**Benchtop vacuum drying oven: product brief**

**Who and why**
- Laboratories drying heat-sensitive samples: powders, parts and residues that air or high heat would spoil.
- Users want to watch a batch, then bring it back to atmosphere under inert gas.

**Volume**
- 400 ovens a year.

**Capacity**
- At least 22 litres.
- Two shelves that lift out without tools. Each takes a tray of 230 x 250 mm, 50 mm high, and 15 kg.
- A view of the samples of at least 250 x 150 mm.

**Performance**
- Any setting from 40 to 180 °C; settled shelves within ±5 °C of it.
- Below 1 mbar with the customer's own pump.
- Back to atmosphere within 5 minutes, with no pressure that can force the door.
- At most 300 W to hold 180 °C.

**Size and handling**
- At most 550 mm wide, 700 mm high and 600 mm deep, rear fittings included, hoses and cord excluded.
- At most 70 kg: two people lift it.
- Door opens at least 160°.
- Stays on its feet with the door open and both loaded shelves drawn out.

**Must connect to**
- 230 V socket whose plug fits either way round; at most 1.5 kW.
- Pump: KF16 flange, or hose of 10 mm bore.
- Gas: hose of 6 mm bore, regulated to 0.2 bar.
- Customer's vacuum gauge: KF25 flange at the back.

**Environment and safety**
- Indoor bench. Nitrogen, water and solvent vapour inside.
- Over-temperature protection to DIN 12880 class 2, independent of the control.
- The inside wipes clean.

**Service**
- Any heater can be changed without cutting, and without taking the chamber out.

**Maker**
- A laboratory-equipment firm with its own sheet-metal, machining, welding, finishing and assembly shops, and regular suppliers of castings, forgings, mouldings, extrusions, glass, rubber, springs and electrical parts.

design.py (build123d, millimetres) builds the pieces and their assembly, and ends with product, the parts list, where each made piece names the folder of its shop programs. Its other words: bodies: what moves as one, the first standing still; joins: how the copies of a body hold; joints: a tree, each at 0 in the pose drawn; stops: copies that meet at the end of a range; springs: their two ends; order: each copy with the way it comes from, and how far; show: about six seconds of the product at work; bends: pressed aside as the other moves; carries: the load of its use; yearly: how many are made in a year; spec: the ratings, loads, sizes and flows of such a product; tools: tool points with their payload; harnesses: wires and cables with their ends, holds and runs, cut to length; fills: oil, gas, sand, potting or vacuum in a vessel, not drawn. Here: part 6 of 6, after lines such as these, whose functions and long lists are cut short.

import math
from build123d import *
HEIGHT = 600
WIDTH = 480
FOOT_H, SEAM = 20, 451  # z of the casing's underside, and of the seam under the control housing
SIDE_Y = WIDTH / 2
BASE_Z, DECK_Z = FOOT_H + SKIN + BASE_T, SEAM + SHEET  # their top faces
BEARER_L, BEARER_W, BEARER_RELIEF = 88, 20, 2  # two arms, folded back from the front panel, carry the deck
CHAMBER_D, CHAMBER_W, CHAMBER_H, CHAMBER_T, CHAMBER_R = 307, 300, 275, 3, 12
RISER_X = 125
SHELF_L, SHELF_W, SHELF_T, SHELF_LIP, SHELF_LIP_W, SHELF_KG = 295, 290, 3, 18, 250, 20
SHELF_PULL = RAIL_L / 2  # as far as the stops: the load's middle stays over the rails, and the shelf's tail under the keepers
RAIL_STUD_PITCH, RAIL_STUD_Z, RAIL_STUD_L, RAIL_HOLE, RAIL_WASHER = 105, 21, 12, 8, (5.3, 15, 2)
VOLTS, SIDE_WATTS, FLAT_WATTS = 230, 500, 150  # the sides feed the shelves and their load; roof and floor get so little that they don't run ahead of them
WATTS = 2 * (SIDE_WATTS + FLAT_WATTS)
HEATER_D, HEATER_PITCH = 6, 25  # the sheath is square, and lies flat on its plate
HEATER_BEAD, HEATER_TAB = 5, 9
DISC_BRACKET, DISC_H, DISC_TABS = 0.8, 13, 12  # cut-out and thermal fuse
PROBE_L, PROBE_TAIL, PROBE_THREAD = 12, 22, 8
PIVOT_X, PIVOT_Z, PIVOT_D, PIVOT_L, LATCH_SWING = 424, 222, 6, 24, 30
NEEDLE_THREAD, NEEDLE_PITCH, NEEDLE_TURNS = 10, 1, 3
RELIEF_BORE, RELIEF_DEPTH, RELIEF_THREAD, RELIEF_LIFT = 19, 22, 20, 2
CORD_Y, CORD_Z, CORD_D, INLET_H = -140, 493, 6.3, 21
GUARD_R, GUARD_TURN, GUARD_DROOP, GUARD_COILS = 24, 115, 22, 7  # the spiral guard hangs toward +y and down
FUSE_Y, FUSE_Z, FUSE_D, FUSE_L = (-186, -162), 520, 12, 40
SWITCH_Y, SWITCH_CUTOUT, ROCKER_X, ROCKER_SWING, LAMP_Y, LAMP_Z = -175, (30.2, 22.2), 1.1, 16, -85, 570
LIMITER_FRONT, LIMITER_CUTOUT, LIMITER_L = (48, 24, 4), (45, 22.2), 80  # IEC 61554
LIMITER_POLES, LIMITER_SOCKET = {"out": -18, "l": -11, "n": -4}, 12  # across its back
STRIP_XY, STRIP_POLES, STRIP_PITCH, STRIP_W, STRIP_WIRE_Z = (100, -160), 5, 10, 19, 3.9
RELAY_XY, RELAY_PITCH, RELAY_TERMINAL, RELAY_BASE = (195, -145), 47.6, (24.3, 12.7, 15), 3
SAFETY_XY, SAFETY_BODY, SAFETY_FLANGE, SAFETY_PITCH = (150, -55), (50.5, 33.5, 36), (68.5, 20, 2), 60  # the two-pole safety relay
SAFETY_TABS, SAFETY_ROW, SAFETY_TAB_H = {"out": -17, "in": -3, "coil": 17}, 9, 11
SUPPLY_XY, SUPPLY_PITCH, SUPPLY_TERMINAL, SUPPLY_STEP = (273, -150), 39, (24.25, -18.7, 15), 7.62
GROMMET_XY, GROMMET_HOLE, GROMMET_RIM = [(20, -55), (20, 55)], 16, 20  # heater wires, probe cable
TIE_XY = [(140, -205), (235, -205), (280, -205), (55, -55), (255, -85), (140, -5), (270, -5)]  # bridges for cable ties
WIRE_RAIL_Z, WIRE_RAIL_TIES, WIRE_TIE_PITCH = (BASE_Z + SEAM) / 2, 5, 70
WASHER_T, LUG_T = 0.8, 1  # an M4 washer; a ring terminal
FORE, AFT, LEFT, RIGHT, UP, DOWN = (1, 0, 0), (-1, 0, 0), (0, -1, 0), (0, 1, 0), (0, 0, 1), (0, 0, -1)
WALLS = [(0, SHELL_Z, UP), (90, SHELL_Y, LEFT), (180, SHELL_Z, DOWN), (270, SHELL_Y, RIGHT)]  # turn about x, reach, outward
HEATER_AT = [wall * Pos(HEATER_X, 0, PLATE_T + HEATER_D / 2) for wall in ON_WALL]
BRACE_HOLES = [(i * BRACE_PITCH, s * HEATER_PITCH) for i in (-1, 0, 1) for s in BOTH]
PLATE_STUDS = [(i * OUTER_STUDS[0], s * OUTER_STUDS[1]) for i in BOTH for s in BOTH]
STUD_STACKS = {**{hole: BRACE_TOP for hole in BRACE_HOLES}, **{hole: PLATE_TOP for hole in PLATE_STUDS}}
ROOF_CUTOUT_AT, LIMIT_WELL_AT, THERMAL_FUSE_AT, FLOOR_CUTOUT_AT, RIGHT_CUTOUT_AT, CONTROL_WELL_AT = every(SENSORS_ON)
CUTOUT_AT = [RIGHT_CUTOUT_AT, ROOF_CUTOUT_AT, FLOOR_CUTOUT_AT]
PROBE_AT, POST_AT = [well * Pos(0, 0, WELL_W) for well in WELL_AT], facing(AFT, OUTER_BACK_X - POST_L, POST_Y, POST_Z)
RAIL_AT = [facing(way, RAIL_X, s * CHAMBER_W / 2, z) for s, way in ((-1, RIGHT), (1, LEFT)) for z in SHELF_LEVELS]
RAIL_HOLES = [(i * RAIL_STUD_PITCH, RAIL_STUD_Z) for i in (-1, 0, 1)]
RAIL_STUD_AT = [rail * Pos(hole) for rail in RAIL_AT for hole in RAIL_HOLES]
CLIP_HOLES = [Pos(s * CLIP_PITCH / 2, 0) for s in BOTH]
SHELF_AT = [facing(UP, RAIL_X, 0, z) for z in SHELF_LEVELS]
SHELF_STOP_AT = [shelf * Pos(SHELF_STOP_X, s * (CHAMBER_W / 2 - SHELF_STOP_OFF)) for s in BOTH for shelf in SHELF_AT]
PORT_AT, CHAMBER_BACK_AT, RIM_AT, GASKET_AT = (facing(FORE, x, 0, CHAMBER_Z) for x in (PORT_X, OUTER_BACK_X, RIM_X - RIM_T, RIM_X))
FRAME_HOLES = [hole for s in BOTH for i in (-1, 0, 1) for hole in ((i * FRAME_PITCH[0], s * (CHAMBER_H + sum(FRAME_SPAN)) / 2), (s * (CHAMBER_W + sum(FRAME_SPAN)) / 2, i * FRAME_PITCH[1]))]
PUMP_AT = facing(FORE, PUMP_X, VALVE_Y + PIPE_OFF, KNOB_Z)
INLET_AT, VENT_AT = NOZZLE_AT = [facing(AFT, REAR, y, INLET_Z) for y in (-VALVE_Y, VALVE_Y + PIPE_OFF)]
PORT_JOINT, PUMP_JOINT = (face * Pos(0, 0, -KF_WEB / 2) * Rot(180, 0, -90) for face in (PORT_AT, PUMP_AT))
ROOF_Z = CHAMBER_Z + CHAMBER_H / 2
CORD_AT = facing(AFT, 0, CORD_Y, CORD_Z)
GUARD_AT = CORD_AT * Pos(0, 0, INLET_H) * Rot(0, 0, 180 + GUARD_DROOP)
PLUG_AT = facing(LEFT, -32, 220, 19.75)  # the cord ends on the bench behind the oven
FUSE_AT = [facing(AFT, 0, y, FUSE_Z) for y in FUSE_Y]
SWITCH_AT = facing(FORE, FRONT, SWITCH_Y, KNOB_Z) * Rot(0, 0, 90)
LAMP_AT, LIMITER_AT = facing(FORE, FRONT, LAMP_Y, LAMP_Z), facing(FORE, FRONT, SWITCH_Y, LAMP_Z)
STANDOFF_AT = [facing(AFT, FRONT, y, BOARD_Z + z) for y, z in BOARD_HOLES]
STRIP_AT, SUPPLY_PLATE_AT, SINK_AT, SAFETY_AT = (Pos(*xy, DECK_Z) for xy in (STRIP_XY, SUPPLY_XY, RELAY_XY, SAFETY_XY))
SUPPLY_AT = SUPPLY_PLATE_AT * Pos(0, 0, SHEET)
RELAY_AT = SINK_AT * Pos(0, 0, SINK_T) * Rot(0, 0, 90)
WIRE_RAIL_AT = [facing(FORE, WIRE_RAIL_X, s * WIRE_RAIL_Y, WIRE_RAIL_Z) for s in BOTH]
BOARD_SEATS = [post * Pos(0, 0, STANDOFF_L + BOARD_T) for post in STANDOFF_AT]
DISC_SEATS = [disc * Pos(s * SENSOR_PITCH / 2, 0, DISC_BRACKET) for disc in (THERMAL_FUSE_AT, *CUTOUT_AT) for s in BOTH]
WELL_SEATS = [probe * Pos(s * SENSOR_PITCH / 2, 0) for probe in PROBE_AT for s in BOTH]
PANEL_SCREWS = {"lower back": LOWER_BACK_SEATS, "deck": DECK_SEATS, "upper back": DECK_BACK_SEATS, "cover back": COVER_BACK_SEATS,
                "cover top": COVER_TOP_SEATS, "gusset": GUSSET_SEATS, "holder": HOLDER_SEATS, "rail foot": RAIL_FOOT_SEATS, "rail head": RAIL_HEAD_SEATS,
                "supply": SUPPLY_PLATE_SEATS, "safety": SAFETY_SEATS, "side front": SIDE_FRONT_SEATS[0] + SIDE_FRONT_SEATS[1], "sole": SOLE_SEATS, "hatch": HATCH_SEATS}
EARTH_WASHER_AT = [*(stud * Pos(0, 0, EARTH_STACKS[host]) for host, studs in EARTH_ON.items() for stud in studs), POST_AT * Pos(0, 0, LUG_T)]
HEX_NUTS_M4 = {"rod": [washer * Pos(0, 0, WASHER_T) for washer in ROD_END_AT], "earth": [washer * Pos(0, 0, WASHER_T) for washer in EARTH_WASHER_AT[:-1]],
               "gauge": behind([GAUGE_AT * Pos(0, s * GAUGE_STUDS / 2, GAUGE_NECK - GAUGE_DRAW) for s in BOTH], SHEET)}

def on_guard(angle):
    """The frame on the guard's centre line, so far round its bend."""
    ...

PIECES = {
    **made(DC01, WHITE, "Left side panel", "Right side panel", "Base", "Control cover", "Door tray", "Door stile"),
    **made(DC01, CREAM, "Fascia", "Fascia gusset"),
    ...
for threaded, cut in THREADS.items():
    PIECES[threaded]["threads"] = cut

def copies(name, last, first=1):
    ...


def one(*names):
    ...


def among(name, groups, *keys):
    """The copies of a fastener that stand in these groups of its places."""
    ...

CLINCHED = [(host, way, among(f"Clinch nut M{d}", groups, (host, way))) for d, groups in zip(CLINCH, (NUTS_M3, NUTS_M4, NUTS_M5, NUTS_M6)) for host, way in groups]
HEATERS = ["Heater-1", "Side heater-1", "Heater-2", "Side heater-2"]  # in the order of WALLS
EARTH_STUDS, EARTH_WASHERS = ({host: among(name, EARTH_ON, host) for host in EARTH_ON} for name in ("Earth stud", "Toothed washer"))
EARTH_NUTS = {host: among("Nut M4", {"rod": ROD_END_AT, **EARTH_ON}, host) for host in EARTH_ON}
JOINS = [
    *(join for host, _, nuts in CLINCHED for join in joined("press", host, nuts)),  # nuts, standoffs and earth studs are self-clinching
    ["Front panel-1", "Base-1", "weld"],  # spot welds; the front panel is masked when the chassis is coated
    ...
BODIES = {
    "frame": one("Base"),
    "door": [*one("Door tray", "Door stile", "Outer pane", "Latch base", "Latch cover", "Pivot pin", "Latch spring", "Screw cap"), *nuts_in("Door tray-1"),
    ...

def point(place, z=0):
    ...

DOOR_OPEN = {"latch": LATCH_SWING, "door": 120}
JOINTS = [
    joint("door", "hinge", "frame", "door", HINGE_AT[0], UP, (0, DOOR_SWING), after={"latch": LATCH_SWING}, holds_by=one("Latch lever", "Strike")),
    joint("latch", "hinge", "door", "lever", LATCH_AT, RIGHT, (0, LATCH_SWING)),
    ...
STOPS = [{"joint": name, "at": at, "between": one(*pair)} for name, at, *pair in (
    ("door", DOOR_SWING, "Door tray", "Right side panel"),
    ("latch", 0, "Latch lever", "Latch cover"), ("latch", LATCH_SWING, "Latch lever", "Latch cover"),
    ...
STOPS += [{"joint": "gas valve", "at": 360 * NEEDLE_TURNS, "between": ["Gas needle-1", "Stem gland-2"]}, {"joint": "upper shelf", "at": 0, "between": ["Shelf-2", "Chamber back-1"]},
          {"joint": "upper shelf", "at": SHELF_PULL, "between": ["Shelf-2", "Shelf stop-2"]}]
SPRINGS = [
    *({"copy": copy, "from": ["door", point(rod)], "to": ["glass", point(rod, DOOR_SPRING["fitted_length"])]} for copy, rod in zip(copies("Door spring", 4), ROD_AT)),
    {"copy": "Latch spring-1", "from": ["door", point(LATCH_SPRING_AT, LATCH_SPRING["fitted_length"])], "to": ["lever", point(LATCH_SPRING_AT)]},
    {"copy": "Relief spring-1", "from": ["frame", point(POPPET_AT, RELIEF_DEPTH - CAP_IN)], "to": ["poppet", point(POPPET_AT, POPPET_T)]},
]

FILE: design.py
# ================================================================ order of assembly
def put(what, way=None, travel=40, **more):
    return {"put": [what] if isinstance(what, str) else what, **({"from": list(way), "travel": travel} if way else {}), **more}


def each(way, *things, travel=40):
    """One step for each, all from the same side."""
    return [put(what, way, travel) for what in things]


def group(name, *steps):
    return {"group": name, "steps": list(steps)}


def clinch(host):
    return [put(nuts, way, 12) for sheet, way, nuts in CLINCHED if sheet == host]


def with_nuts(host, *more):
    return group(host, put(host), *clinch(host), *more)


def panel_screws(*keys):
    return among("Panel screw", PANEL_SCREWS, *keys)


def union(size, k, way):
    return each(way, f"Cutting ring {size}-{k}", f"Union nut {size}-{k}", travel=25)


def coupling(size, k, way):
    return [*each(way, f"Sealing ring {size + 4}-{k}", f"Stud coupling {size}-{k}"), *union(size, k, way)]


def on_wall(name, k, count=len(STUD_STACKS)):
    """The copies of a piece that belong to one wall, or to one rail on it."""
    return copies(name, count * k, count * (k - 1) + 1)


def heating(k, way):
    plate = f"Heat plate-{k}"
    spacers = on_wall("Brace spacer", k, len(BRACE_HOLES)) + on_wall("Plate spacer", k, len(PLATE_STUDS))
    return [with_nuts(plate), put(f"@{plate}", way, 160),
            *each(way, HEATERS[k - 1], f"Heater brace-{k}", spacers, on_wall("Plate washer", k, len(PLATE_STUDS)), on_wall("Brace spring", k), on_wall("Brace washer", k), on_wall("Brace nut", k))]


def insulate(mat, travel, *pairs):
    """A mat goes over these pairs of pins, and is clipped."""
    way = PIN_WAYS[pairs[0] - 1]
    return [put(mat, way, travel), put([clip for k in pairs for clip in on_wall("Mat clip", k, 2)], way)]


def shelf_support(k, inward):
    way_in = [[round(v) for v in inward * 2 * RAIL_STUD_L], [CHAMBER_D + 20, 0, 0]]
    return [group(f"rail {k}", put(f"Shelf rail-{k}"), *each(UP, f"Shelf spring-{k}", on_wall("Rack screw", k, len(CLIP_HOLES)))),
            *(put(what, path=way_in) for what in (f"@rail {k}", on_wall("Rack washer", k, len(RAIL_HOLES)), on_wall("Rack nut", k, len(RAIL_HOLES))))]


SIDES, FOUR_WALLS = ((1, LEFT), (2, RIGHT)), [(k + 1, way) for k, (_, _, way) in enumerate(WALLS)]
PIN_WAYS = (LEFT, RIGHT, DOWN, UP, AFT, AFT)  # of each pair of the mats' pins
INWARD, WALL_STUDS = ((1, RIGHT), (2, LEFT)), len(RAIL_STUD_AT) // 2
CHAMBER_STEPS = [
    put("Chamber floor-1"), put("Chamber roof-1", UP), put("Chamber flange-1", FORE),
    *each(AFT, "Chamber back-1", "Port tube-1", "Port flange-1", copies("Back rib", 2), "Earth post-1"),
    put(one("Vacuum riser", "Gas riser"), UP), *(put(f"Chamber hoop-{k}", way, SIDE_Y) for k, way in SIDES), put(copies("Chamber stay", 2), FORE),
    *(step for k, way in FOUR_WALLS for step in each(way, on_wall("Wall rib", k, 2), on_wall("Brace stud", k, len(BRACE_HOLES)) + on_wall("Plate stud", k, len(PLATE_STUDS)))),
    *(put(on_wall("Rack stud", k, WALL_STUDS), way) for k, way in INWARD), *(put(on_wall("Mat pin", k + 1, 2), way) for k, way in enumerate(PIN_WAYS)),
    *(step for k, _ in SIDES for step in (with_nuts(f"Chamber leg-{k}"), put(f"@Chamber leg-{k}", DOWN))),
    *(step for k, way in FOUR_WALLS for step in heating(k, way)),
    *each(AFT, copies("Cut-out", len(CUTOUT_AT)) + one("Thermal fuse") + copies("Probe well", 2), copies("Small screw", len(BOARD_SEATS + DISC_SEATS), len(BOARD_SEATS) + 1),
          copies("Well screw", len(WELL_SEATS)), copies("Probe", 2)),
    *(put(f"Collar mat-{k}", way, SIDE_Y) for k, way in SIDES),
    *insulate("Roof mat-1", 160, 4), *insulate("Back mat-1", 130, 5, 6),
]
CHASSIS_STEPS = [
    put("Base-1"), *clinch("Base-1"),
    with_nuts("Front panel-1", put(EARTH_STUDS["Front panel-1"], DOWN), put(copies("Frame standoff", len(FRAME_HOLES)), AFT)), put("@Front panel-1", FORE, BEARER_L + 10),
    put("Hinge bar-1", RIGHT),
    put(copies("Foot", 4) + copies("Foot stud", 4), DOWN), put(copies("Foot nut", 4), UP),
    put("Strike-1", FORE), put(copies("Strike screw", 2), AFT),
    *(step for k in (1, 2) for step in (group(f"hinge {k}", put(f"Hinge foot-{k}"), put(f"Hinge bush-{k}", UP, 12), put(f"Hinge bush-{k + 2}", DOWN, 12)), put(f"@hinge {k}", FORE))),
    put(copies("Hinge screw", 4), FORE),
]
CLOSING_STEPS = [  # undone to reach the side and floor heaters: chamber, pipes, deck and door stay in place
    *insulate("Floor mat-1", 80, 3), *each(DOWN, "Base hatch-1", panel_screws("hatch")),
    *insulate("Side mat-1", 100, 1), with_nuts("Left side panel-1", put("Grip-1", LEFT)), put("@Left side panel-1", LEFT),
    *insulate("Side mat-2", 100, 2), with_nuts("Right side panel-1"), put("@Right side panel-1", RIGHT),
    put(panel_screws("side front"), FORE), put(panel_screws("sole"), DOWN), put(panel_screws("deck"), UP),
]
DECK_STEPS = [
    put("Deck-1"), *clinch("Deck-1"), put(EARTH_STUDS["Deck-1"], DOWN),
    *each(UP, copies("Grommet", 2), "Heat sink-1", "Relay-1", copies("Relay screw", 2), "Safety relay-1", panel_screws("safety"), "Terminal strip-1", copies("Strip screw", 2), travel=70),
    group("supply", put("Power supply-1"), *each(DOWN, "Supply plate-1", copies("Supply screw", 2))), *each(UP, "@supply", panel_screws("supply"), travel=70),
]
VACUUM_VALVE_STEPS = [
    put("Ball valve body-1"), put("Valve ball-1", LEFT),
    group("ball stem", put("Ball stem-1"), put("Stem O-ring-1", AFT)), put("@ball stem", FORE, 60),
    *(step for k, way in SIDES for step in (*each(way, f"Ball seat-{k}", f"Seat O-ring-{k}", f"Sealing ring 22-{k}", f"Seat nipple-{k}"), *union(12, k + 2, way))),
]
GAS_VALVE_STEPS = [
    put("Gas valve body-1"), group("gas needle", put("Gas needle-1"), put("Stem O-ring-2", AFT)), put("@gas needle", FORE, 60), *coupling(6, 2, AFT), *coupling(6, 3, UP),
]
FASCIA_STEPS = [
    put("Fascia-1"), with_nuts("Fascia gusset-1", put(EARTH_STUDS["Fascia gusset-1"], LEFT)), put("@Fascia gusset-1", AFT), with_nuts("Fascia gusset-2"), put("@Fascia gusset-2", AFT),
    put(copies("Standoff", len(STANDOFF_AT)), FORE), put("Display filter-1", AFT), put("Controller overlay-1", FORE),
    group("controller", put("Controller board-1"), *each(FORE, copies("Key switch", 3) + copies("Key plunger", 3), copies("Key cap", 3))),
    *each(AFT, "@controller", copies("Small screw", len(BOARD_SEATS))),
    *each(FORE, one("Mains switch", "Switch rocker"), one("Heating lamp", "Lamp lens"), one("Gauge", "Gauge dial", "Gauge pointer", "Gauge glass"), travel=60),
    *each(AFT, "Lamp nut-1", "Gauge clamp-1", among("Nut M4", HEX_NUTS_M4, "gauge")),
    group("gauge coupling", put("Gauge coupling-1"), put("Gauge seal-1", FORE), *union(6, 5, AFT)), put("@gauge coupling", AFT),
    group("vacuum valve", *VACUUM_VALVE_STEPS), put("@vacuum valve", AFT, 60), group("gas valve", *GAS_VALVE_STEPS), put("@gas valve", AFT, 60),
    *each(FORE, copies("Valve nut", 2), copies("Stem gland", 2), "Gas knob-1"),
    group("vacuum knob", put("Vacuum knob-1"), put("Stop pin-1", AFT)), put("@vacuum knob", FORE), put(copies("Set screw", 2), DOWN, 25),
]
MANIFOLD_STEPS = [
    put("Manifold-1"), group("poppet", put("Relief poppet-1"), put("Relief O-ring-1", DOWN)), *each(UP, "@poppet", "Relief spring-1", "Sealing ring 20-1", "Relief cap-1"),
    *coupling(12, 1, DOWN), *coupling(12, 2, LEFT), *coupling(6, 1, AFT), *coupling(6, 4, AFT),
]
GLASS_STEPS = [
    put("Inner glass-1"), put("Glass edging-1", UP), put("Glass edging-2", DOWN),
    *(step for k in (1, 2) for step in (with_nuts(f"Glass holder-{k}"), put(f"@Glass holder-{k}", FORE))),
    *(group(f"strip {k}", put(f"Holder strip-{k}"), *(put(pad, way, 10) for pad, way in zip(on_wall("Glass pad", k, 2), ways))) for k, ways in ((1, (RIGHT, LEFT)), (2, (LEFT, RIGHT)))),
    *each(AFT, "@strip 1", "@strip 2", panel_screws("holder")),
]
DOOR_STEPS = [
    put("Door tray-1"), *clinch("Door tray-1"), put("Door stile-1", path=[[0, -20, 0], [-60, 0, 0]]), group("glass", *GLASS_STEPS),
    *each(AFT, copies("Rod stud", 4), copies("Spring rod", 4), copies("Door spring", 4), "@glass", copies("Washer M4", 4), among("Nut M4", HEX_NUTS_M4, "rod"), travel=60),
    *each(FORE, copies("Pane bush", 4), "Outer pane-1", copies("Pane washer", 4), copies("Pane disc", 4), copies("Pane screw", 4)), *each(RIGHT, copies("Hinge leaf", 2), copies("Leaf screw", 4)),
]
ORDER = [
    *CHASSIS_STEPS,
    group("chamber", *CHAMBER_STEPS), put("@chamber", path=[[-16, 0, 0], [0, 0, SEAM]]), put(copies("Leg screw", 4), DOWN),  # it hangs in two slings through its legs' windows
    *(step for rail in copies("Wire rail", 2) for step in (with_nuts(rail), put(f"@{rail}", path=[[-14, 0, 0], [0, 0, SEAM]]))), put(panel_screws("rail foot"), DOWN),
    group("deck", *DECK_STEPS), put("@deck", UP, 80), put(panel_screws("rail head"), UP),
    group("manifold", *MANIFOLD_STEPS), put("@manifold", UP),
    group("elbow", put("Elbow-1"), *union(6, 6, DOWN), *union(6, 7, FORE)), put("@elbow", UP), put("Gas pipe-1", FORE),
    group("fascia", *FASCIA_STEPS), put("@fascia", FORE, 90), put(panel_screws("gusset"), UP),
    put("Valve pipe-1", path=[[0, -20, 0], [-10, 0, 0], [0, 0, 110]]),
    group("pump line", put("Pump pipe-1"), put("Pump flange-1", AFT)), put("@pump line", path=[[0, 16, 0], [-120, 0, 0], [0, 0, 110]]),
    put("Gauge pipe-1", path=[[-20, 0, 0], [0, 0, 70]]),
    group("gas line", put("Inlet pipe-1"), put("Gas nozzle-1", AFT)), put("@gas line", UP, 70),
    group("vent line", put("Vent pipe-1"), put("Gas nozzle-2", AFT)), put("@vent line", AFT, 120),
    group("upper back", put("Upper back panel-1"), *each(AFT, one("Cord gland", "Cord guard"), copies("Fuse holder", 2), travel=50), *each(FORE, "Gland nut-1", copies("Fuse nut", 2), travel=50)),
    *each(AFT, "@upper back", panel_screws("upper back"), one("Pump flange nut") + copies("Gas nozzle nut", 2), travel=80),
    *(put(fixing["Deck-1"] + fixing["Front panel-1"], UP, 160) for fixing in (EARTH_WASHERS, EARTH_NUTS)),
    *(put(fixing["Fascia gusset-1"], path=[[0, 25, 0], [0, 0, 80]]) for fixing in (EARTH_WASHERS, EARTH_NUTS)),
    put("Limiter-1", FORE, LIMITER_L + 10),
    *each(AFT, f"Toothed washer-{len(EARTH_WASHER_AT)}", "Earth screw-1", travel=100),
    *CLOSING_STEPS,
    with_nuts("Control cover-1", put(EARTH_STUDS["Control cover-1"], AFT), *each(FORE, EARTH_WASHERS["Control cover-1"], EARTH_NUTS["Control cover-1"])),
    put("@Control cover-1", UP, 160), put(panel_screws("cover top"), UP),
    *each(AFT, panel_screws("cover back"), "Lower back panel-1", "Bench bracket-1", panel_screws("lower back"),
          one("Port centring ring", "Port seal"), "Port blank-1", one("Pump centring ring", "Pump seal"), "Pump nozzle-1"),
    *(put([f"Port clamp-{k}", f"Pump clamp-{k}"], way, 50) for k, way in SIDES), put(one("Port clamp bolt", "Pump clamp bolt"), UP), put("Mains plug-1", AFT),  # the plug comes moulded on its cord
    *(step for k, place in enumerate(RAIL_AT) for step in shelf_support(k + 1, Plane(place).z_dir)),
    *each(FORE, "Door gasket-1", "Gasket frame-1", copies("Frame screw", len(FRAME_HOLES))),
    put(copies("Shelf", 2), FORE, CHAMBER_D + 20), put(copies("Shelf stop", len(SHELF_STOP_AT)), path=[[0, 0, 10], [60, 0, 0]]),
    group("door", *DOOR_STEPS), put("@door", FORE, 60), put(copies("Hinge pin", 2), UP, 60), put(copies("Hinge clip", 2), AFT, 12),
    put("Latch base-1", FORE, 60),
    group("latch", put("Latch cover-1"), put("Pivot pin-1", RIGHT), group("lever", put("Latch lever-1"), put("Lever peg-1", UP, 15)), *each(RIGHT, "@lever", "Latch spring-1")),
    *each(LEFT, "@latch", copies("Latch screw", 2), "Screw cap-1"),
]


# ================================================================ wiring
# Supplies: 230 V AC, 5.7 A from the cord, through a fuse T 8 A in each pole and the two-pole switch; 12 V DC, 0.1 A from the power supply.
# Heaters: 2 x 500 W on the sides and 2 x 150 W on roof and floor, in parallel on 230 V. The solid state relay pulses one pole (harness "Power"),
# the safety relay behind it breaks both, as the plug fits either way round, and the 260 C thermal fuse lies in the other pole ("Heating", "Heater loop").
# Safety relay's coil: 230 V, 10 mA, through the limiter's contact and the 230 C cut-outs of roof, right side and floor, all in series; a broken wire drops it too.
# The limiter is set a little over the working temperature; it stays off, with its alarm lit, until it is reset.
# The controller's probe feels the right plate, the limiter's probe and the fuse the left, so that each of the four plates can drop the safety relay.
# One pole is looped from the right heater and the other from the left, so that no open link leaves roof or floor on without a heater that a probe feels.
# The shelves settle 6% of the rise below the side plates, which the controller's calibration takes out.
# Relay input and heating lamp: driven by the controller board (harness "Control"). Each Pt100: four wires, to the board and to the limiter (harness "Probe").
# Earth: the cord's core has a stud of its own on the deck; wires from further studs bond the chamber, the power supply, the fascia and the cover.
# The welded chassis' stud passes through the bare deck, and is bonded to it by a toothed washer and a nut.
# Each side panel's top flange is masked, and two screws draw it against the bare deck.
def end(on, by, place, out, **more):
    return {"on": on, "by": by, "at": point(place), "out": list(out), **more}


def strip_end(pole, side):
    return end("Terminal strip-1", "ferrule", STRIP_AT * Pos((pole - (STRIP_POLES + 1) / 2) * STRIP_PITCH, side * STRIP_W / 2, STRIP_WIRE_Z), (0, side, 0))


def fuse_end(k, tab):
    return end(f"Fuse holder-{k}", "spade 6.3", FUSE_AT[k - 1] * Pos(0, 3.5 * tab, -FUSE_L), FORE, row=list(RIGHT))


def switch_end(pole, tab):
    return end("Mains switch-1", "spade 6.3", SWITCH_AT * Pos(10 * tab, 5.5 * pole, -26), AFT, row=list(RIGHT))


def relay_end(side, screw):
    x, y, z = RELAY_TERMINAL
    return end("Relay-1", "fork M4" if side < 0 else "fork M3", RELAY_AT * Pos(side * x, screw * y, z), (0, side, 0), row=list(UP))


def safety_end(tab, pole):
    return end("Safety relay-1", "spade 6.3", SAFETY_AT * Pos(SAFETY_TABS[tab], pole * SAFETY_ROW, SAFETY_BODY[2] + SAFETY_TAB_H), UP, row=list(RIGHT))


def supply_end(k):
    return end("Power supply-1", "fork M3", SUPPLY_AT * Pos(SUPPLY_TERMINAL) * Pos(0, k * SUPPLY_STEP), FORE, row=list(UP))


def limiter_end(pole):
    return end("Limiter-1", "ferrule", LIMITER_AT * Pos(LIMITER_POLES[pole], 0, -LIMITER_L), AFT)


def probe_cable(probe, to, *nets):
    return {"kind": "4x0.14 screened PTFE cable", "d": 4.1, "from": probe, "to": to,
            "cores": [[net, str(k + 1), str(k + 1), "red" if k < 2 else "white", 0.005] for k, net in enumerate(nets)]}


def earth_end(k, out):
    return end(f"Earth stud-{k}", "ring M4", EARTH_WASHER_AT[k - 1] * Pos(0, 0, -LUG_T), out)

def spade_end(on, tab):
    return end(on, "spade 6.3", tab, AFT, row=[round(v) for v in Plane(tab).y_dir])  # at the chamber: nickel-plated steel in a silicone-glass sleeve


def disc_end(on, place, tab):
    return spade_end(on, place * Pos(tab * DISC_TABS / 2, 0, DISC_H + HEATER_TAB))


def cut_out_end(k, tab):
    return disc_end(f"Cut-out-{k}", CUTOUT_AT[k - 1], tab)


def heater_end(k, tab):
    return spade_end(HEATERS[k - 1], HEATER_AT[k - 1] * Pos(-HEATER_BEAD - HEATER_TAB, 1.5 * HEATER_PITCH * tab))


def rail_tie(k, level, off):
    return {"tie": f"Wire rail-{k}", "at": point(WIRE_RAIL_AT[k - 1] * Pos(0, level * WIRE_TIE_PITCH, -off)), "along": list(DOWN)}


def dressed(x, start, length, finish, *corners):
    """A run that is bent by hand in one layer of the air gap behind the insulation; its corners are (y, z)."""
    return {"via": [start, length, *([x, y, z] for y, z in corners), finish], "dressed": True}


def daisy_chain(net, colour, *ends):
    """One pole of all the heaters, looped from tab to tab."""
    watts = [SIDE_WATTS if wall in ("left", "right") else FLAT_WATTS for wall in ends[1:]]
    return [[net, f"{a}.1", f"{b}.1", f"{HOT} {colour}", round(sum(watts[k:]) / VOLTS, 1)] for k, (a, b) in enumerate(zip(ends, ends[1:]))]


def tie(k, high):
    return {"tie": "Deck-1", "at": [*TIE_XY[k], DECK_Z + high], "along": list(FORE)}


AMPS, COIL_AMPS = round(WATTS / VOLTS, 1), 0.01
BROWN, NEUTRAL, BLACK, RED, EARTH, HOT = (f"1 mm2 {colour}" for colour in ("brown", "blue", "black", "red", "green-yellow", "PTFE"))
WIRE_X, NEUTRAL_X, PROBE_WIRE_X = 14, 10, 5.5
PT100 = ("FORCE+", "RTD+", "RTD-", "FORCE-")
GUARD_END, IN_GUARD = GUARD_AT * on_guard(GUARD_TURN), [point(GUARD_AT * on_guard(angle)) for angle in range(GUARD_TURN, 0, -20)]
HARNESSES = [
    {"name": "Mains cord", "after": "@upper back",
     "ends": {"plug": end("Mains plug-1", "mould", PLUG_AT * Pos(0, 0, 62), LEFT),
              "jacket": {"by": "strip", "at": [24, CORD_Y, CORD_Z], "along": list(FORE)},
              "l": strip_end(1, 1), "n": strip_end(2, 1), "pe": earth_end(1, AFT)},
     "holds": {"gland": {"by": "Cord gland-1", "at": point(CORD_AT, 7), "along": list(FORE)},
               "guard": {"by": "Cord guard-1", "at": point(GUARD_END, 6), "along": [round(v, 2) for v in Plane(GUARD_END).z_dir]}},
     "runs": [["plug", 600, [-30, 125, 40], [-18, 80, 240], [-18, -20, 425], "guard", 68.2, *IN_GUARD, "gland", 31, "jacket"],
              {"via": ["jacket", 95, [60, -130, 475], [80, -130, 458], "l"], "cover": "sleeve"}, {"via": ["jacket", 110, [65, -125, 482], [90, -125, 458], "n"], "cover": "sleeve"},
              ["jacket", 135, [50, -120, 495], [40, -90, 475], [45, -105, 456], "pe"]],
     "cables": [{"kind": "3x1 grey mains cable", "d": CORD_D, "from": "plug", "to": "jacket",
                 "cores": [["L", "1", "1", "brown", AMPS], ["N", "2", "2", "blue", AMPS], ["PE", "3", "3", "green-yellow", 0]]}],
     "wires": [["L", "jacket.1", "l.1", BROWN, AMPS], ["N", "jacket.2", "n.1", NEUTRAL, AMPS], ["PE", "jacket.3", "pe.1", EARTH]]},
    {"name": "Live link", "after": "@upper back", "ends": {"strip": strip_end(1, -1), "fuse": fuse_end(1, -1)},
     "runs": [["strip", 95, [80, -195, 475], [72, -190, 508], "fuse"]], "wires": [["L", "strip.1", "fuse.1", BROWN, AMPS]]},
    {"name": "Neutral link", "after": "@upper back", "ends": {"strip": strip_end(2, -1), "fuse": fuse_end(2, -1)},
     "runs": [["strip", 110, [90, -192, 475], [82, -172, 508], "fuse"]], "wires": [["N", "strip.1", "fuse.1", NEUTRAL, AMPS]]},
    {"name": "Power", "after": "Limiter-1",
     "ends": {"fuse l": fuse_end(1, 1), "fuse n": fuse_end(2, 1), "guard": strip_end(3, -1), "heat l": strip_end(4, -1), "heat n": strip_end(5, -1),
              "in l": switch_end(1, 1), "in n": switch_end(-1, 1), "out l": switch_end(1, 0), "out n": switch_end(-1, 0),
              "relay in": relay_end(-1, -1), "relay out": relay_end(-1, 1), "supply l": supply_end(0), "supply n": supply_end(1),
              **{f"limiter {pole}": limiter_end(pole) for pole in LIMITER_POLES}},
     "holds": {"rear": tie(0, 3.5), "middle": tie(1, 3.5), "front": tie(2, 3.5)},
     "runs": [["rear", 96, "middle", 46, "front"],
              ["fuse l", 140, [90, -205, 515], [110, -212, 470], "rear"], ["fuse n", 145, [95, -180, 520], [112, -203, 475], "rear"],
              ["guard", 62, [105, -198, 456], "rear"], ["heat l", 50, [114, -195, 456], "rear"], ["heat n", 44, [121, -193, 456], "rear"],
              ["rear", 65, [175, -200, 463], "relay out"], ["relay in", 49, [212, -198, 465], "middle"],
              ["front", 115, [308, -198, 485], [325, -183, 520], "in l"], ["front", 120, [308, -190, 485], [325, -172, 520], "in n"],
              ["front", 105, [317, -198, 480], [332, -183, 510], "out l"], ["front", 110, [317, -190, 480], [332, -172, 510], "out n"],
              ["out l", 85, [325, -176, 502], [328, -170, 476], "supply l"], ["out n", 85, [325, -166, 502], [328, -162, 476], "supply n"],
              ["middle", 160, [255, -205, 470], [262, -198, 550], "limiter out"], ["supply l", 165, [322, -172, 480], [288, -180, 515], [266, -186, 552], "limiter l"],
              ["supply n", 175, [330, -158, 490], [290, -168, 520], [268, -177, 552], "limiter n"]],
     "wires": [["L fused", "fuse l.1", "in l.1", BROWN, AMPS], ["N fused", "fuse n.1", "in n.1", NEUTRAL, AMPS],
               ["L on", "out l.1", "relay in.1", BROWN, AMPS], ["L on", "out l.1", "supply l.1", BROWN, 0.1], ["L on", "supply l.1", "limiter l.1", BROWN, 0.02],
               ["L guarded", "limiter out.1", "guard.1", RED, COIL_AMPS],
               ["N on", "out n.1", "heat n.1", NEUTRAL, AMPS], ["N on", "out n.1", "supply n.1", NEUTRAL, 0.1], ["N on", "supply n.1", "limiter n.1", NEUTRAL, 0.01],
               ["L heat", "relay out.1", "heat l.1", BLACK, AMPS]]},
    {"name": "Relay live", "after": "@upper back", "ends": {"strip": strip_end(4, 1), "relay": safety_end("in", -1)},
     "runs": [["strip", 150, [110, -128, 460], [113, -98, 475], [138, -86, 505], [147, -78, 524], "relay"]], "wires": [["L heat", "strip.1", "relay.1", BLACK, AMPS]]},
    {"name": "Relay neutral", "after": "@upper back", "ends": {"strip": strip_end(5, 1), "relay": safety_end("in", 1), "coil": safety_end("coil", 1)},
     "runs": [["strip", 165, [124, -133, 458], [138, -115, 468], [152, -88, 495], [156, -66, 528], "relay"], ["relay", 40, [157, -46, 526], "coil"]],
     "wires": [["N on", "strip.1", "relay.1", NEUTRAL, AMPS], ["N on", "relay.1", "coil.1", NEUTRAL, COIL_AMPS]]},
    {"name": "Heating", "after": "@upper back",
     "ends": {"l": safety_end("out", -1), "n": safety_end("out", 1), "guard": strip_end(3, 1), "coil": safety_end("coil", -1),
              "stud": earth_end(2, AFT), "bond": end("Earth screw-1", "ring M4", POST_AT, LEFT, row=list(AFT)),
              "fuse": disc_end("Thermal fuse-1", THERMAL_FUSE_AT, -1), "roof": heater_end(1, -1), "left": heater_end(2, 1), "floor": heater_end(3, 1), "right": heater_end(4, 1),
              "roof in": cut_out_end(2, 1), "roof out": cut_out_end(2, -1), "right in": cut_out_end(1, 1), "floor out": cut_out_end(3, -1)},
     "holds": {"deck": tie(3, 3.2), "top": rail_tie(1, 2, 3.2), "upper": rail_tie(1, 1, 2.5), "middle": rail_tie(1, 0, 1.5), "lower": rail_tie(1, -1, 1.5),
               "across": rail_tie(2, 0, 2), "bottom": rail_tie(2, -2, 1.5)},
     "runs": [["l", 130, [118, -64, 524], [92, -60, 475], "deck"], ["n", 130, [118, -46, 524], [92, -50, 475], "deck"], ["coil", 195, [150, -78, 542], [112, -74, 530], [88, -64, 475], "deck"],
              ["guard", 125, [100, -80, 457], "deck"], ["stud", 47, "deck"],
              {"via": ["deck", 135, [35, -55, 463], [*GROMMET_XY[0], 458], [*GROMMET_XY[0], 440], [18, -80, 405], "top"], "cover": "braid"}, ["top", 71, "upper", 71, "middle"],
              dressed(WIRE_X, "upper", 85, "bond", (-85, 275), (-55, 275)), dressed(NEUTRAL_X, "upper", 145, "fuse", (-85, 285), (-105, 262), (-105, 212)),
              dressed(WIRE_X, "upper", 225, "across", (-85, 285), (-62, 258), (85, 258)), dressed(WIRE_X, "across", 124, "right", (85, 205), (115, 178), (138, 178)),
              dressed(WIRE_X, "right", 139, "bottom", (158, 160), (85, 120)),
              dressed(WIRE_X, "bottom", 166, "floor", (85, 64), (-22, 64)), dressed(WIRE_X, "floor", 119, "lower", (-38, 110), (-85, 140)),
              dressed(WIRE_X, "lower", 164, "left", (-85, 188), (-148, 188), (-148, 245)), dressed(WIRE_X, "left", 188, "roof", (-158, 295), (-110, 345)),
              dressed(NEUTRAL_X, "top", 153, "roof in", (-85, 340), (-10, 340)), dressed(NEUTRAL_X, "roof out", 167, "across", (45, 320), (45, 258), (85, 258)),
              dressed(WIRE_X, "across", 85, "right in", (85, 212), (110, 212)), dressed(NEUTRAL_X, "middle", 186, "floor out", (-85, 212), (-8, 132))],
     "wires": [*daisy_chain("L safe", "black", "l", "right", "floor", "left", "roof"), ["N safe", "n.1", "fuse.1", HOT + " blue", AMPS],
               ["L guarded", "guard.1", "roof in.1", HOT + " red", COIL_AMPS], ["L roof guarded", "roof out.1", "right in.1", HOT + " red", COIL_AMPS],
               ["L coil", "floor out.1", "coil.1", HOT + " red", COIL_AMPS], ["PE", "stud.1", "bond.1", HOT + " green-yellow"]]},
    {"name": "Heater loop", "after": "@upper back",
     "ends": {"fuse": disc_end("Thermal fuse-1", THERMAL_FUSE_AT, 1), "roof": heater_end(1, 1), "left": heater_end(2, -1), "floor": heater_end(3, -1), "right": heater_end(4, -1),
              "right out": cut_out_end(1, -1), "floor in": cut_out_end(3, 1)},
     "holds": {"lower": rail_tie(2, -1, 2), "bottom": rail_tie(1, -2, 1.5)},
     "runs": [dressed(NEUTRAL_X, "fuse", 62, "left", (-143, 194)), dressed(NEUTRAL_X, "left", 143, "bottom", (-158, 160), (-85, 120)),
              dressed(NEUTRAL_X, "bottom", 176, "floor", (-85, 60), (22, 60)), dressed(NEUTRAL_X, "floor", 122, "lower", (38, 110), (85, 140)),
              dressed(NEUTRAL_X, "lower", 168, "right", (85, 188), (148, 188), (148, 245)), dressed(NEUTRAL_X, "right", 190, "roof", (158, 295), (110, 345)),
              dressed(NEUTRAL_X, "right out", 92, "lower", (108, 196), (85, 196)), dressed(WIRE_X, "lower", 123, "floor in", (85, 145), (45, 145), (25, 130))],
     "wires": [*daisy_chain("N limited", "blue", "fuse", "left", "floor", "right", "roof"), ["L right guarded", "right out.1", "floor in.1", HOT + " red", COIL_AMPS]]},
    {"name": "Supply earth", "after": "@upper back", "ends": {"stud": earth_end(3, AFT), "supply": supply_end(2)},
     "runs": [["stud", 37, "supply"]], "wires": [["PE", "stud.1", "supply.1", EARTH]]},
    {"name": "Fascia earth", "after": "@upper back", "ends": {"stud": earth_end(4, AFT), "fascia": earth_end(7, DOWN)},
     "runs": [["stud", 100, [330, -205, 468], [345, -220, 505], "fascia"]], "wires": [["PE", "stud.1", "fascia.1", EARTH]]},
    {"name": "Cover earth", "after": "@upper back", "ends": {"stud": earth_end(5, FORE), "cover": earth_end(8, DOWN)},  # long enough to lift the cover and reach its nut
     "runs": [["stud", 250, [95, -222, 470], [115, -226, 510], [85, -228, 535], [40, -228, 505], "cover"]], "wires": [["PE", "stud.1", "cover.1", EARTH]]},
    {"name": "Control", "after": "@upper back",
     "ends": {"board": {"board": "Controller board-1", "ref": "J1"}, "plus": supply_end(4), "minus": supply_end(3),
              "relay plus": relay_end(1, -1), "relay minus": relay_end(1, 1), "lamp": end("Heating lamp-1", "lead", LAMP_AT * Pos(0, 0, -22), AFT)},
     "holds": {"branch": {"at": [325, -60, 500], "along": [-1, -1, -1]}, "deck": tie(4, 1.8)},
     "runs": [["board", 47, "branch", 95, "deck"], ["deck", 70, [215, -90, 465], "relay plus"], ["deck", 100, [192, -85, 465], "relay minus"],
              ["branch", 100, [320, -100, 478], [320, -130, 470], "plus"], ["branch", 110, [324, -100, 480], [326, -135, 470], "minus"],
              ["branch", 155, [300, -80, 505], [300, -85, 545], [330, -85, 568], "lamp"]],
     "wires": [["+12V_IN", "board.1", "plus.1", "AWG22 red", 0.1], ["GND", "board.2", "minus.1", "AWG22 black", 0.1],
               ["+12V", "board.3", "relay plus.1", "AWG22 orange", 0.01], ["HEAT", "board.4", "relay minus.1", "AWG22 violet", 0.01],
               ["+12V", "board.5", "lamp.1", "AWG22 orange", 0.02], ["HEAT", "board.6", "lamp.2", "AWG22 violet", 0.02]]},
    {"name": "Probe", "after": "Limiter-1",
     "ends": {"probe": end("Probe-1", "lead", PROBE_AT[0] * Pos(0, 0, PROBE_TAIL), AFT), "board": {"board": "Controller board-1", "ref": "J2", "fitted_in_place": True},
              "limit probe": end("Probe-2", "lead", PROBE_AT[1] * Pos(0, 0, PROBE_TAIL), AFT),
              "limiter": end("Limiter-1", "pluggable 3.81 4", LIMITER_AT * Pos(LIMITER_SOCKET, 0, -LIMITER_L), AFT, row=list(RIGHT), fitted_in_place=True)},
     "holds": {"upper": rail_tie(2, 1, 4.3), "top": rail_tie(2, 2, 4.3), "rear": tie(5, 4.3), "front": tie(6, 2.3)},
     "runs": [["probe", 100, [WIRE_X, 115, 258], "upper", 71, "top", 260, [*GROMMET_XY[1], 440], [*GROMMET_XY[1], 465], [55, 35, 490], [100, 5, 462], "rear",
               131, "front", 165, [305, -15, 490], [320, -40, 540], "board"],
              ["limit probe", 291, [PROBE_WIRE_X, -100, 255], [PROBE_WIRE_X, 0, 262], [PROBE_WIRE_X, 60, 262], "upper"],
              ["rear", 320, [190, -25, 480], [200, -85, 545], [225, -155, 568], "limiter"]],
     "cables": [probe_cable("probe", "board", *PT100), probe_cable("limit probe", "limiter", *(f"LIMIT {net}" for net in PT100))]},
]

VACUUM_SIDE = one("Chamber floor", "Chamber roof", "Chamber back", "Chamber flange", "Door gasket", "Inner glass", "Port tube", "Port flange", "Vacuum riser", "Gas riser",
                  "Manifold", "Valve pipe", "Ball valve body", "Pump pipe", "Pump flange", "Gas valve body")
WETTED = one("Shelf", "Shelf rail", "Shelf spring", "Shelf stop", "Rack stud", "Rack washer", "Rack nut", "Rack screw", "Port seal", "Port blank", "Valve ball", "Ball seat", "Ball stem",
             "Seat nipple", "Seat O-ring", "Stem O-ring", "Gas needle", "Relief poppet", "Relief O-ring", "Pump seal", "Pump nozzle")  # the main pieces, and one copy of each
IN_CHAMBER = [RISER_X, 0, ROOF_Z - 20]

product = {
    "name": "Laboratory vacuum drying oven, 25 litres",
    "yearly": 400,
    "pieces": PIECES,
    "bodies": BODIES,
    "joins": JOINS,
    "joints": JOINTS,
    "stops": STOPS,
    "springs": SPRINGS,
    "bends": [[spring, shelf] for spring, shelf in zip(copies("Shelf spring", len(RAIL_AT)), copies("Shelf", 2) * 2)],
    "harnesses": HARNESSES,
    "order": ORDER,
    "show": [
        {"move": {"latch": LATCH_SWING}, "seconds": 0.4},
        {"move": {"door": DOOR_OPEN["door"]}, "seconds": 1.2},
        {"move": {"lower shelf": SHELF_PULL, "upper shelf": 90}, "seconds": 0.8},
        {"move": {"lower shelf": 0, "upper shelf": 0}, "seconds": 0.7},
        {"move": {"door": 0}, "seconds": 1.1},
        {"move": {"latch": 0, "mains switch": ROCKER_SWING}, "seconds": 0.3},
        {"move": {"vacuum valve": 90, "gauge": 265}, "seconds": 0.8},
        {"move": {"vacuum valve": 0}, "seconds": 0.3},
        {"move": {"gas valve": 720, "gauge": 0}, "seconds": 0.9},
    ],
    "tools": [{"on": f"Shelf-{k + 1}", "at": point(place, SHELF_T), "payload_kg": SHELF_KG} for k, place in enumerate(SHELF_AT)],
    "carries": [{"on": [shelf], "newtons": 10 * SHELF_KG} for shelf in copies("Shelf", 2)],
    "fills": [{"in": "Chamber floor-1", "of": "vacuum", "litres": round(CHAMBER_D * CHAMBER_W * CHAMBER_H / 1e6)}],  # at work; as drawn the chamber is vented
    "spec": {
        "size": [None, WIDTH, HEIGHT], "grams": 58000,  # empty, with two shelves
        "mates": [["Port flange-1", "KF25 flange", point(PORT_AT), list(AFT)], ["Pump flange-1", "KF16 flange", point(PUMP_AT), list(AFT)]],
        "vacuum": VACUUM_SIDE, "mbar": 0.1, "range_c": [35, 200], "wetted": VACUUM_SIDE + WETTED, "meets": ["nitrogen", "water vapour", "solvent vapour"],
        "volts": VOLTS, "watts": WATTS, "ip": 20, "hot": {heater: 300 for heater in HEATERS},
        "flows": [
            {"of": "air", "bar": 1, "in": IN_CHAMBER, "out": point(PUMP_JOINT, 28), "open": {"vacuum valve": 90}, "shut": {"vacuum valve": 0}, "bore": 8},
            {"of": "nitrogen", "bar": 1.2, "in": point(INLET_AT, 16), "out": IN_CHAMBER, "open": {"gas valve": 360 * NEEDLE_TURNS}, "shut": {"gas valve": 0}},  # a supply of 0.2 bar against vacuum
            {"of": "nitrogen", "bar": 1, "in": IN_CHAMBER, "out": point(VENT_AT, 16), "open": {"relief valve": RELIEF_LIFT}, "shut": {"relief valve": 0}},
        ],
        "loads": [{"joint": "latch", "newtons": 100}, {"joint": "vacuum valve", "newton_metres": 2}, {"in": "Chamber floor-1", "bar": 1}],  # the chamber's 1 bar is the atmosphere, and presses from outside
    },
}
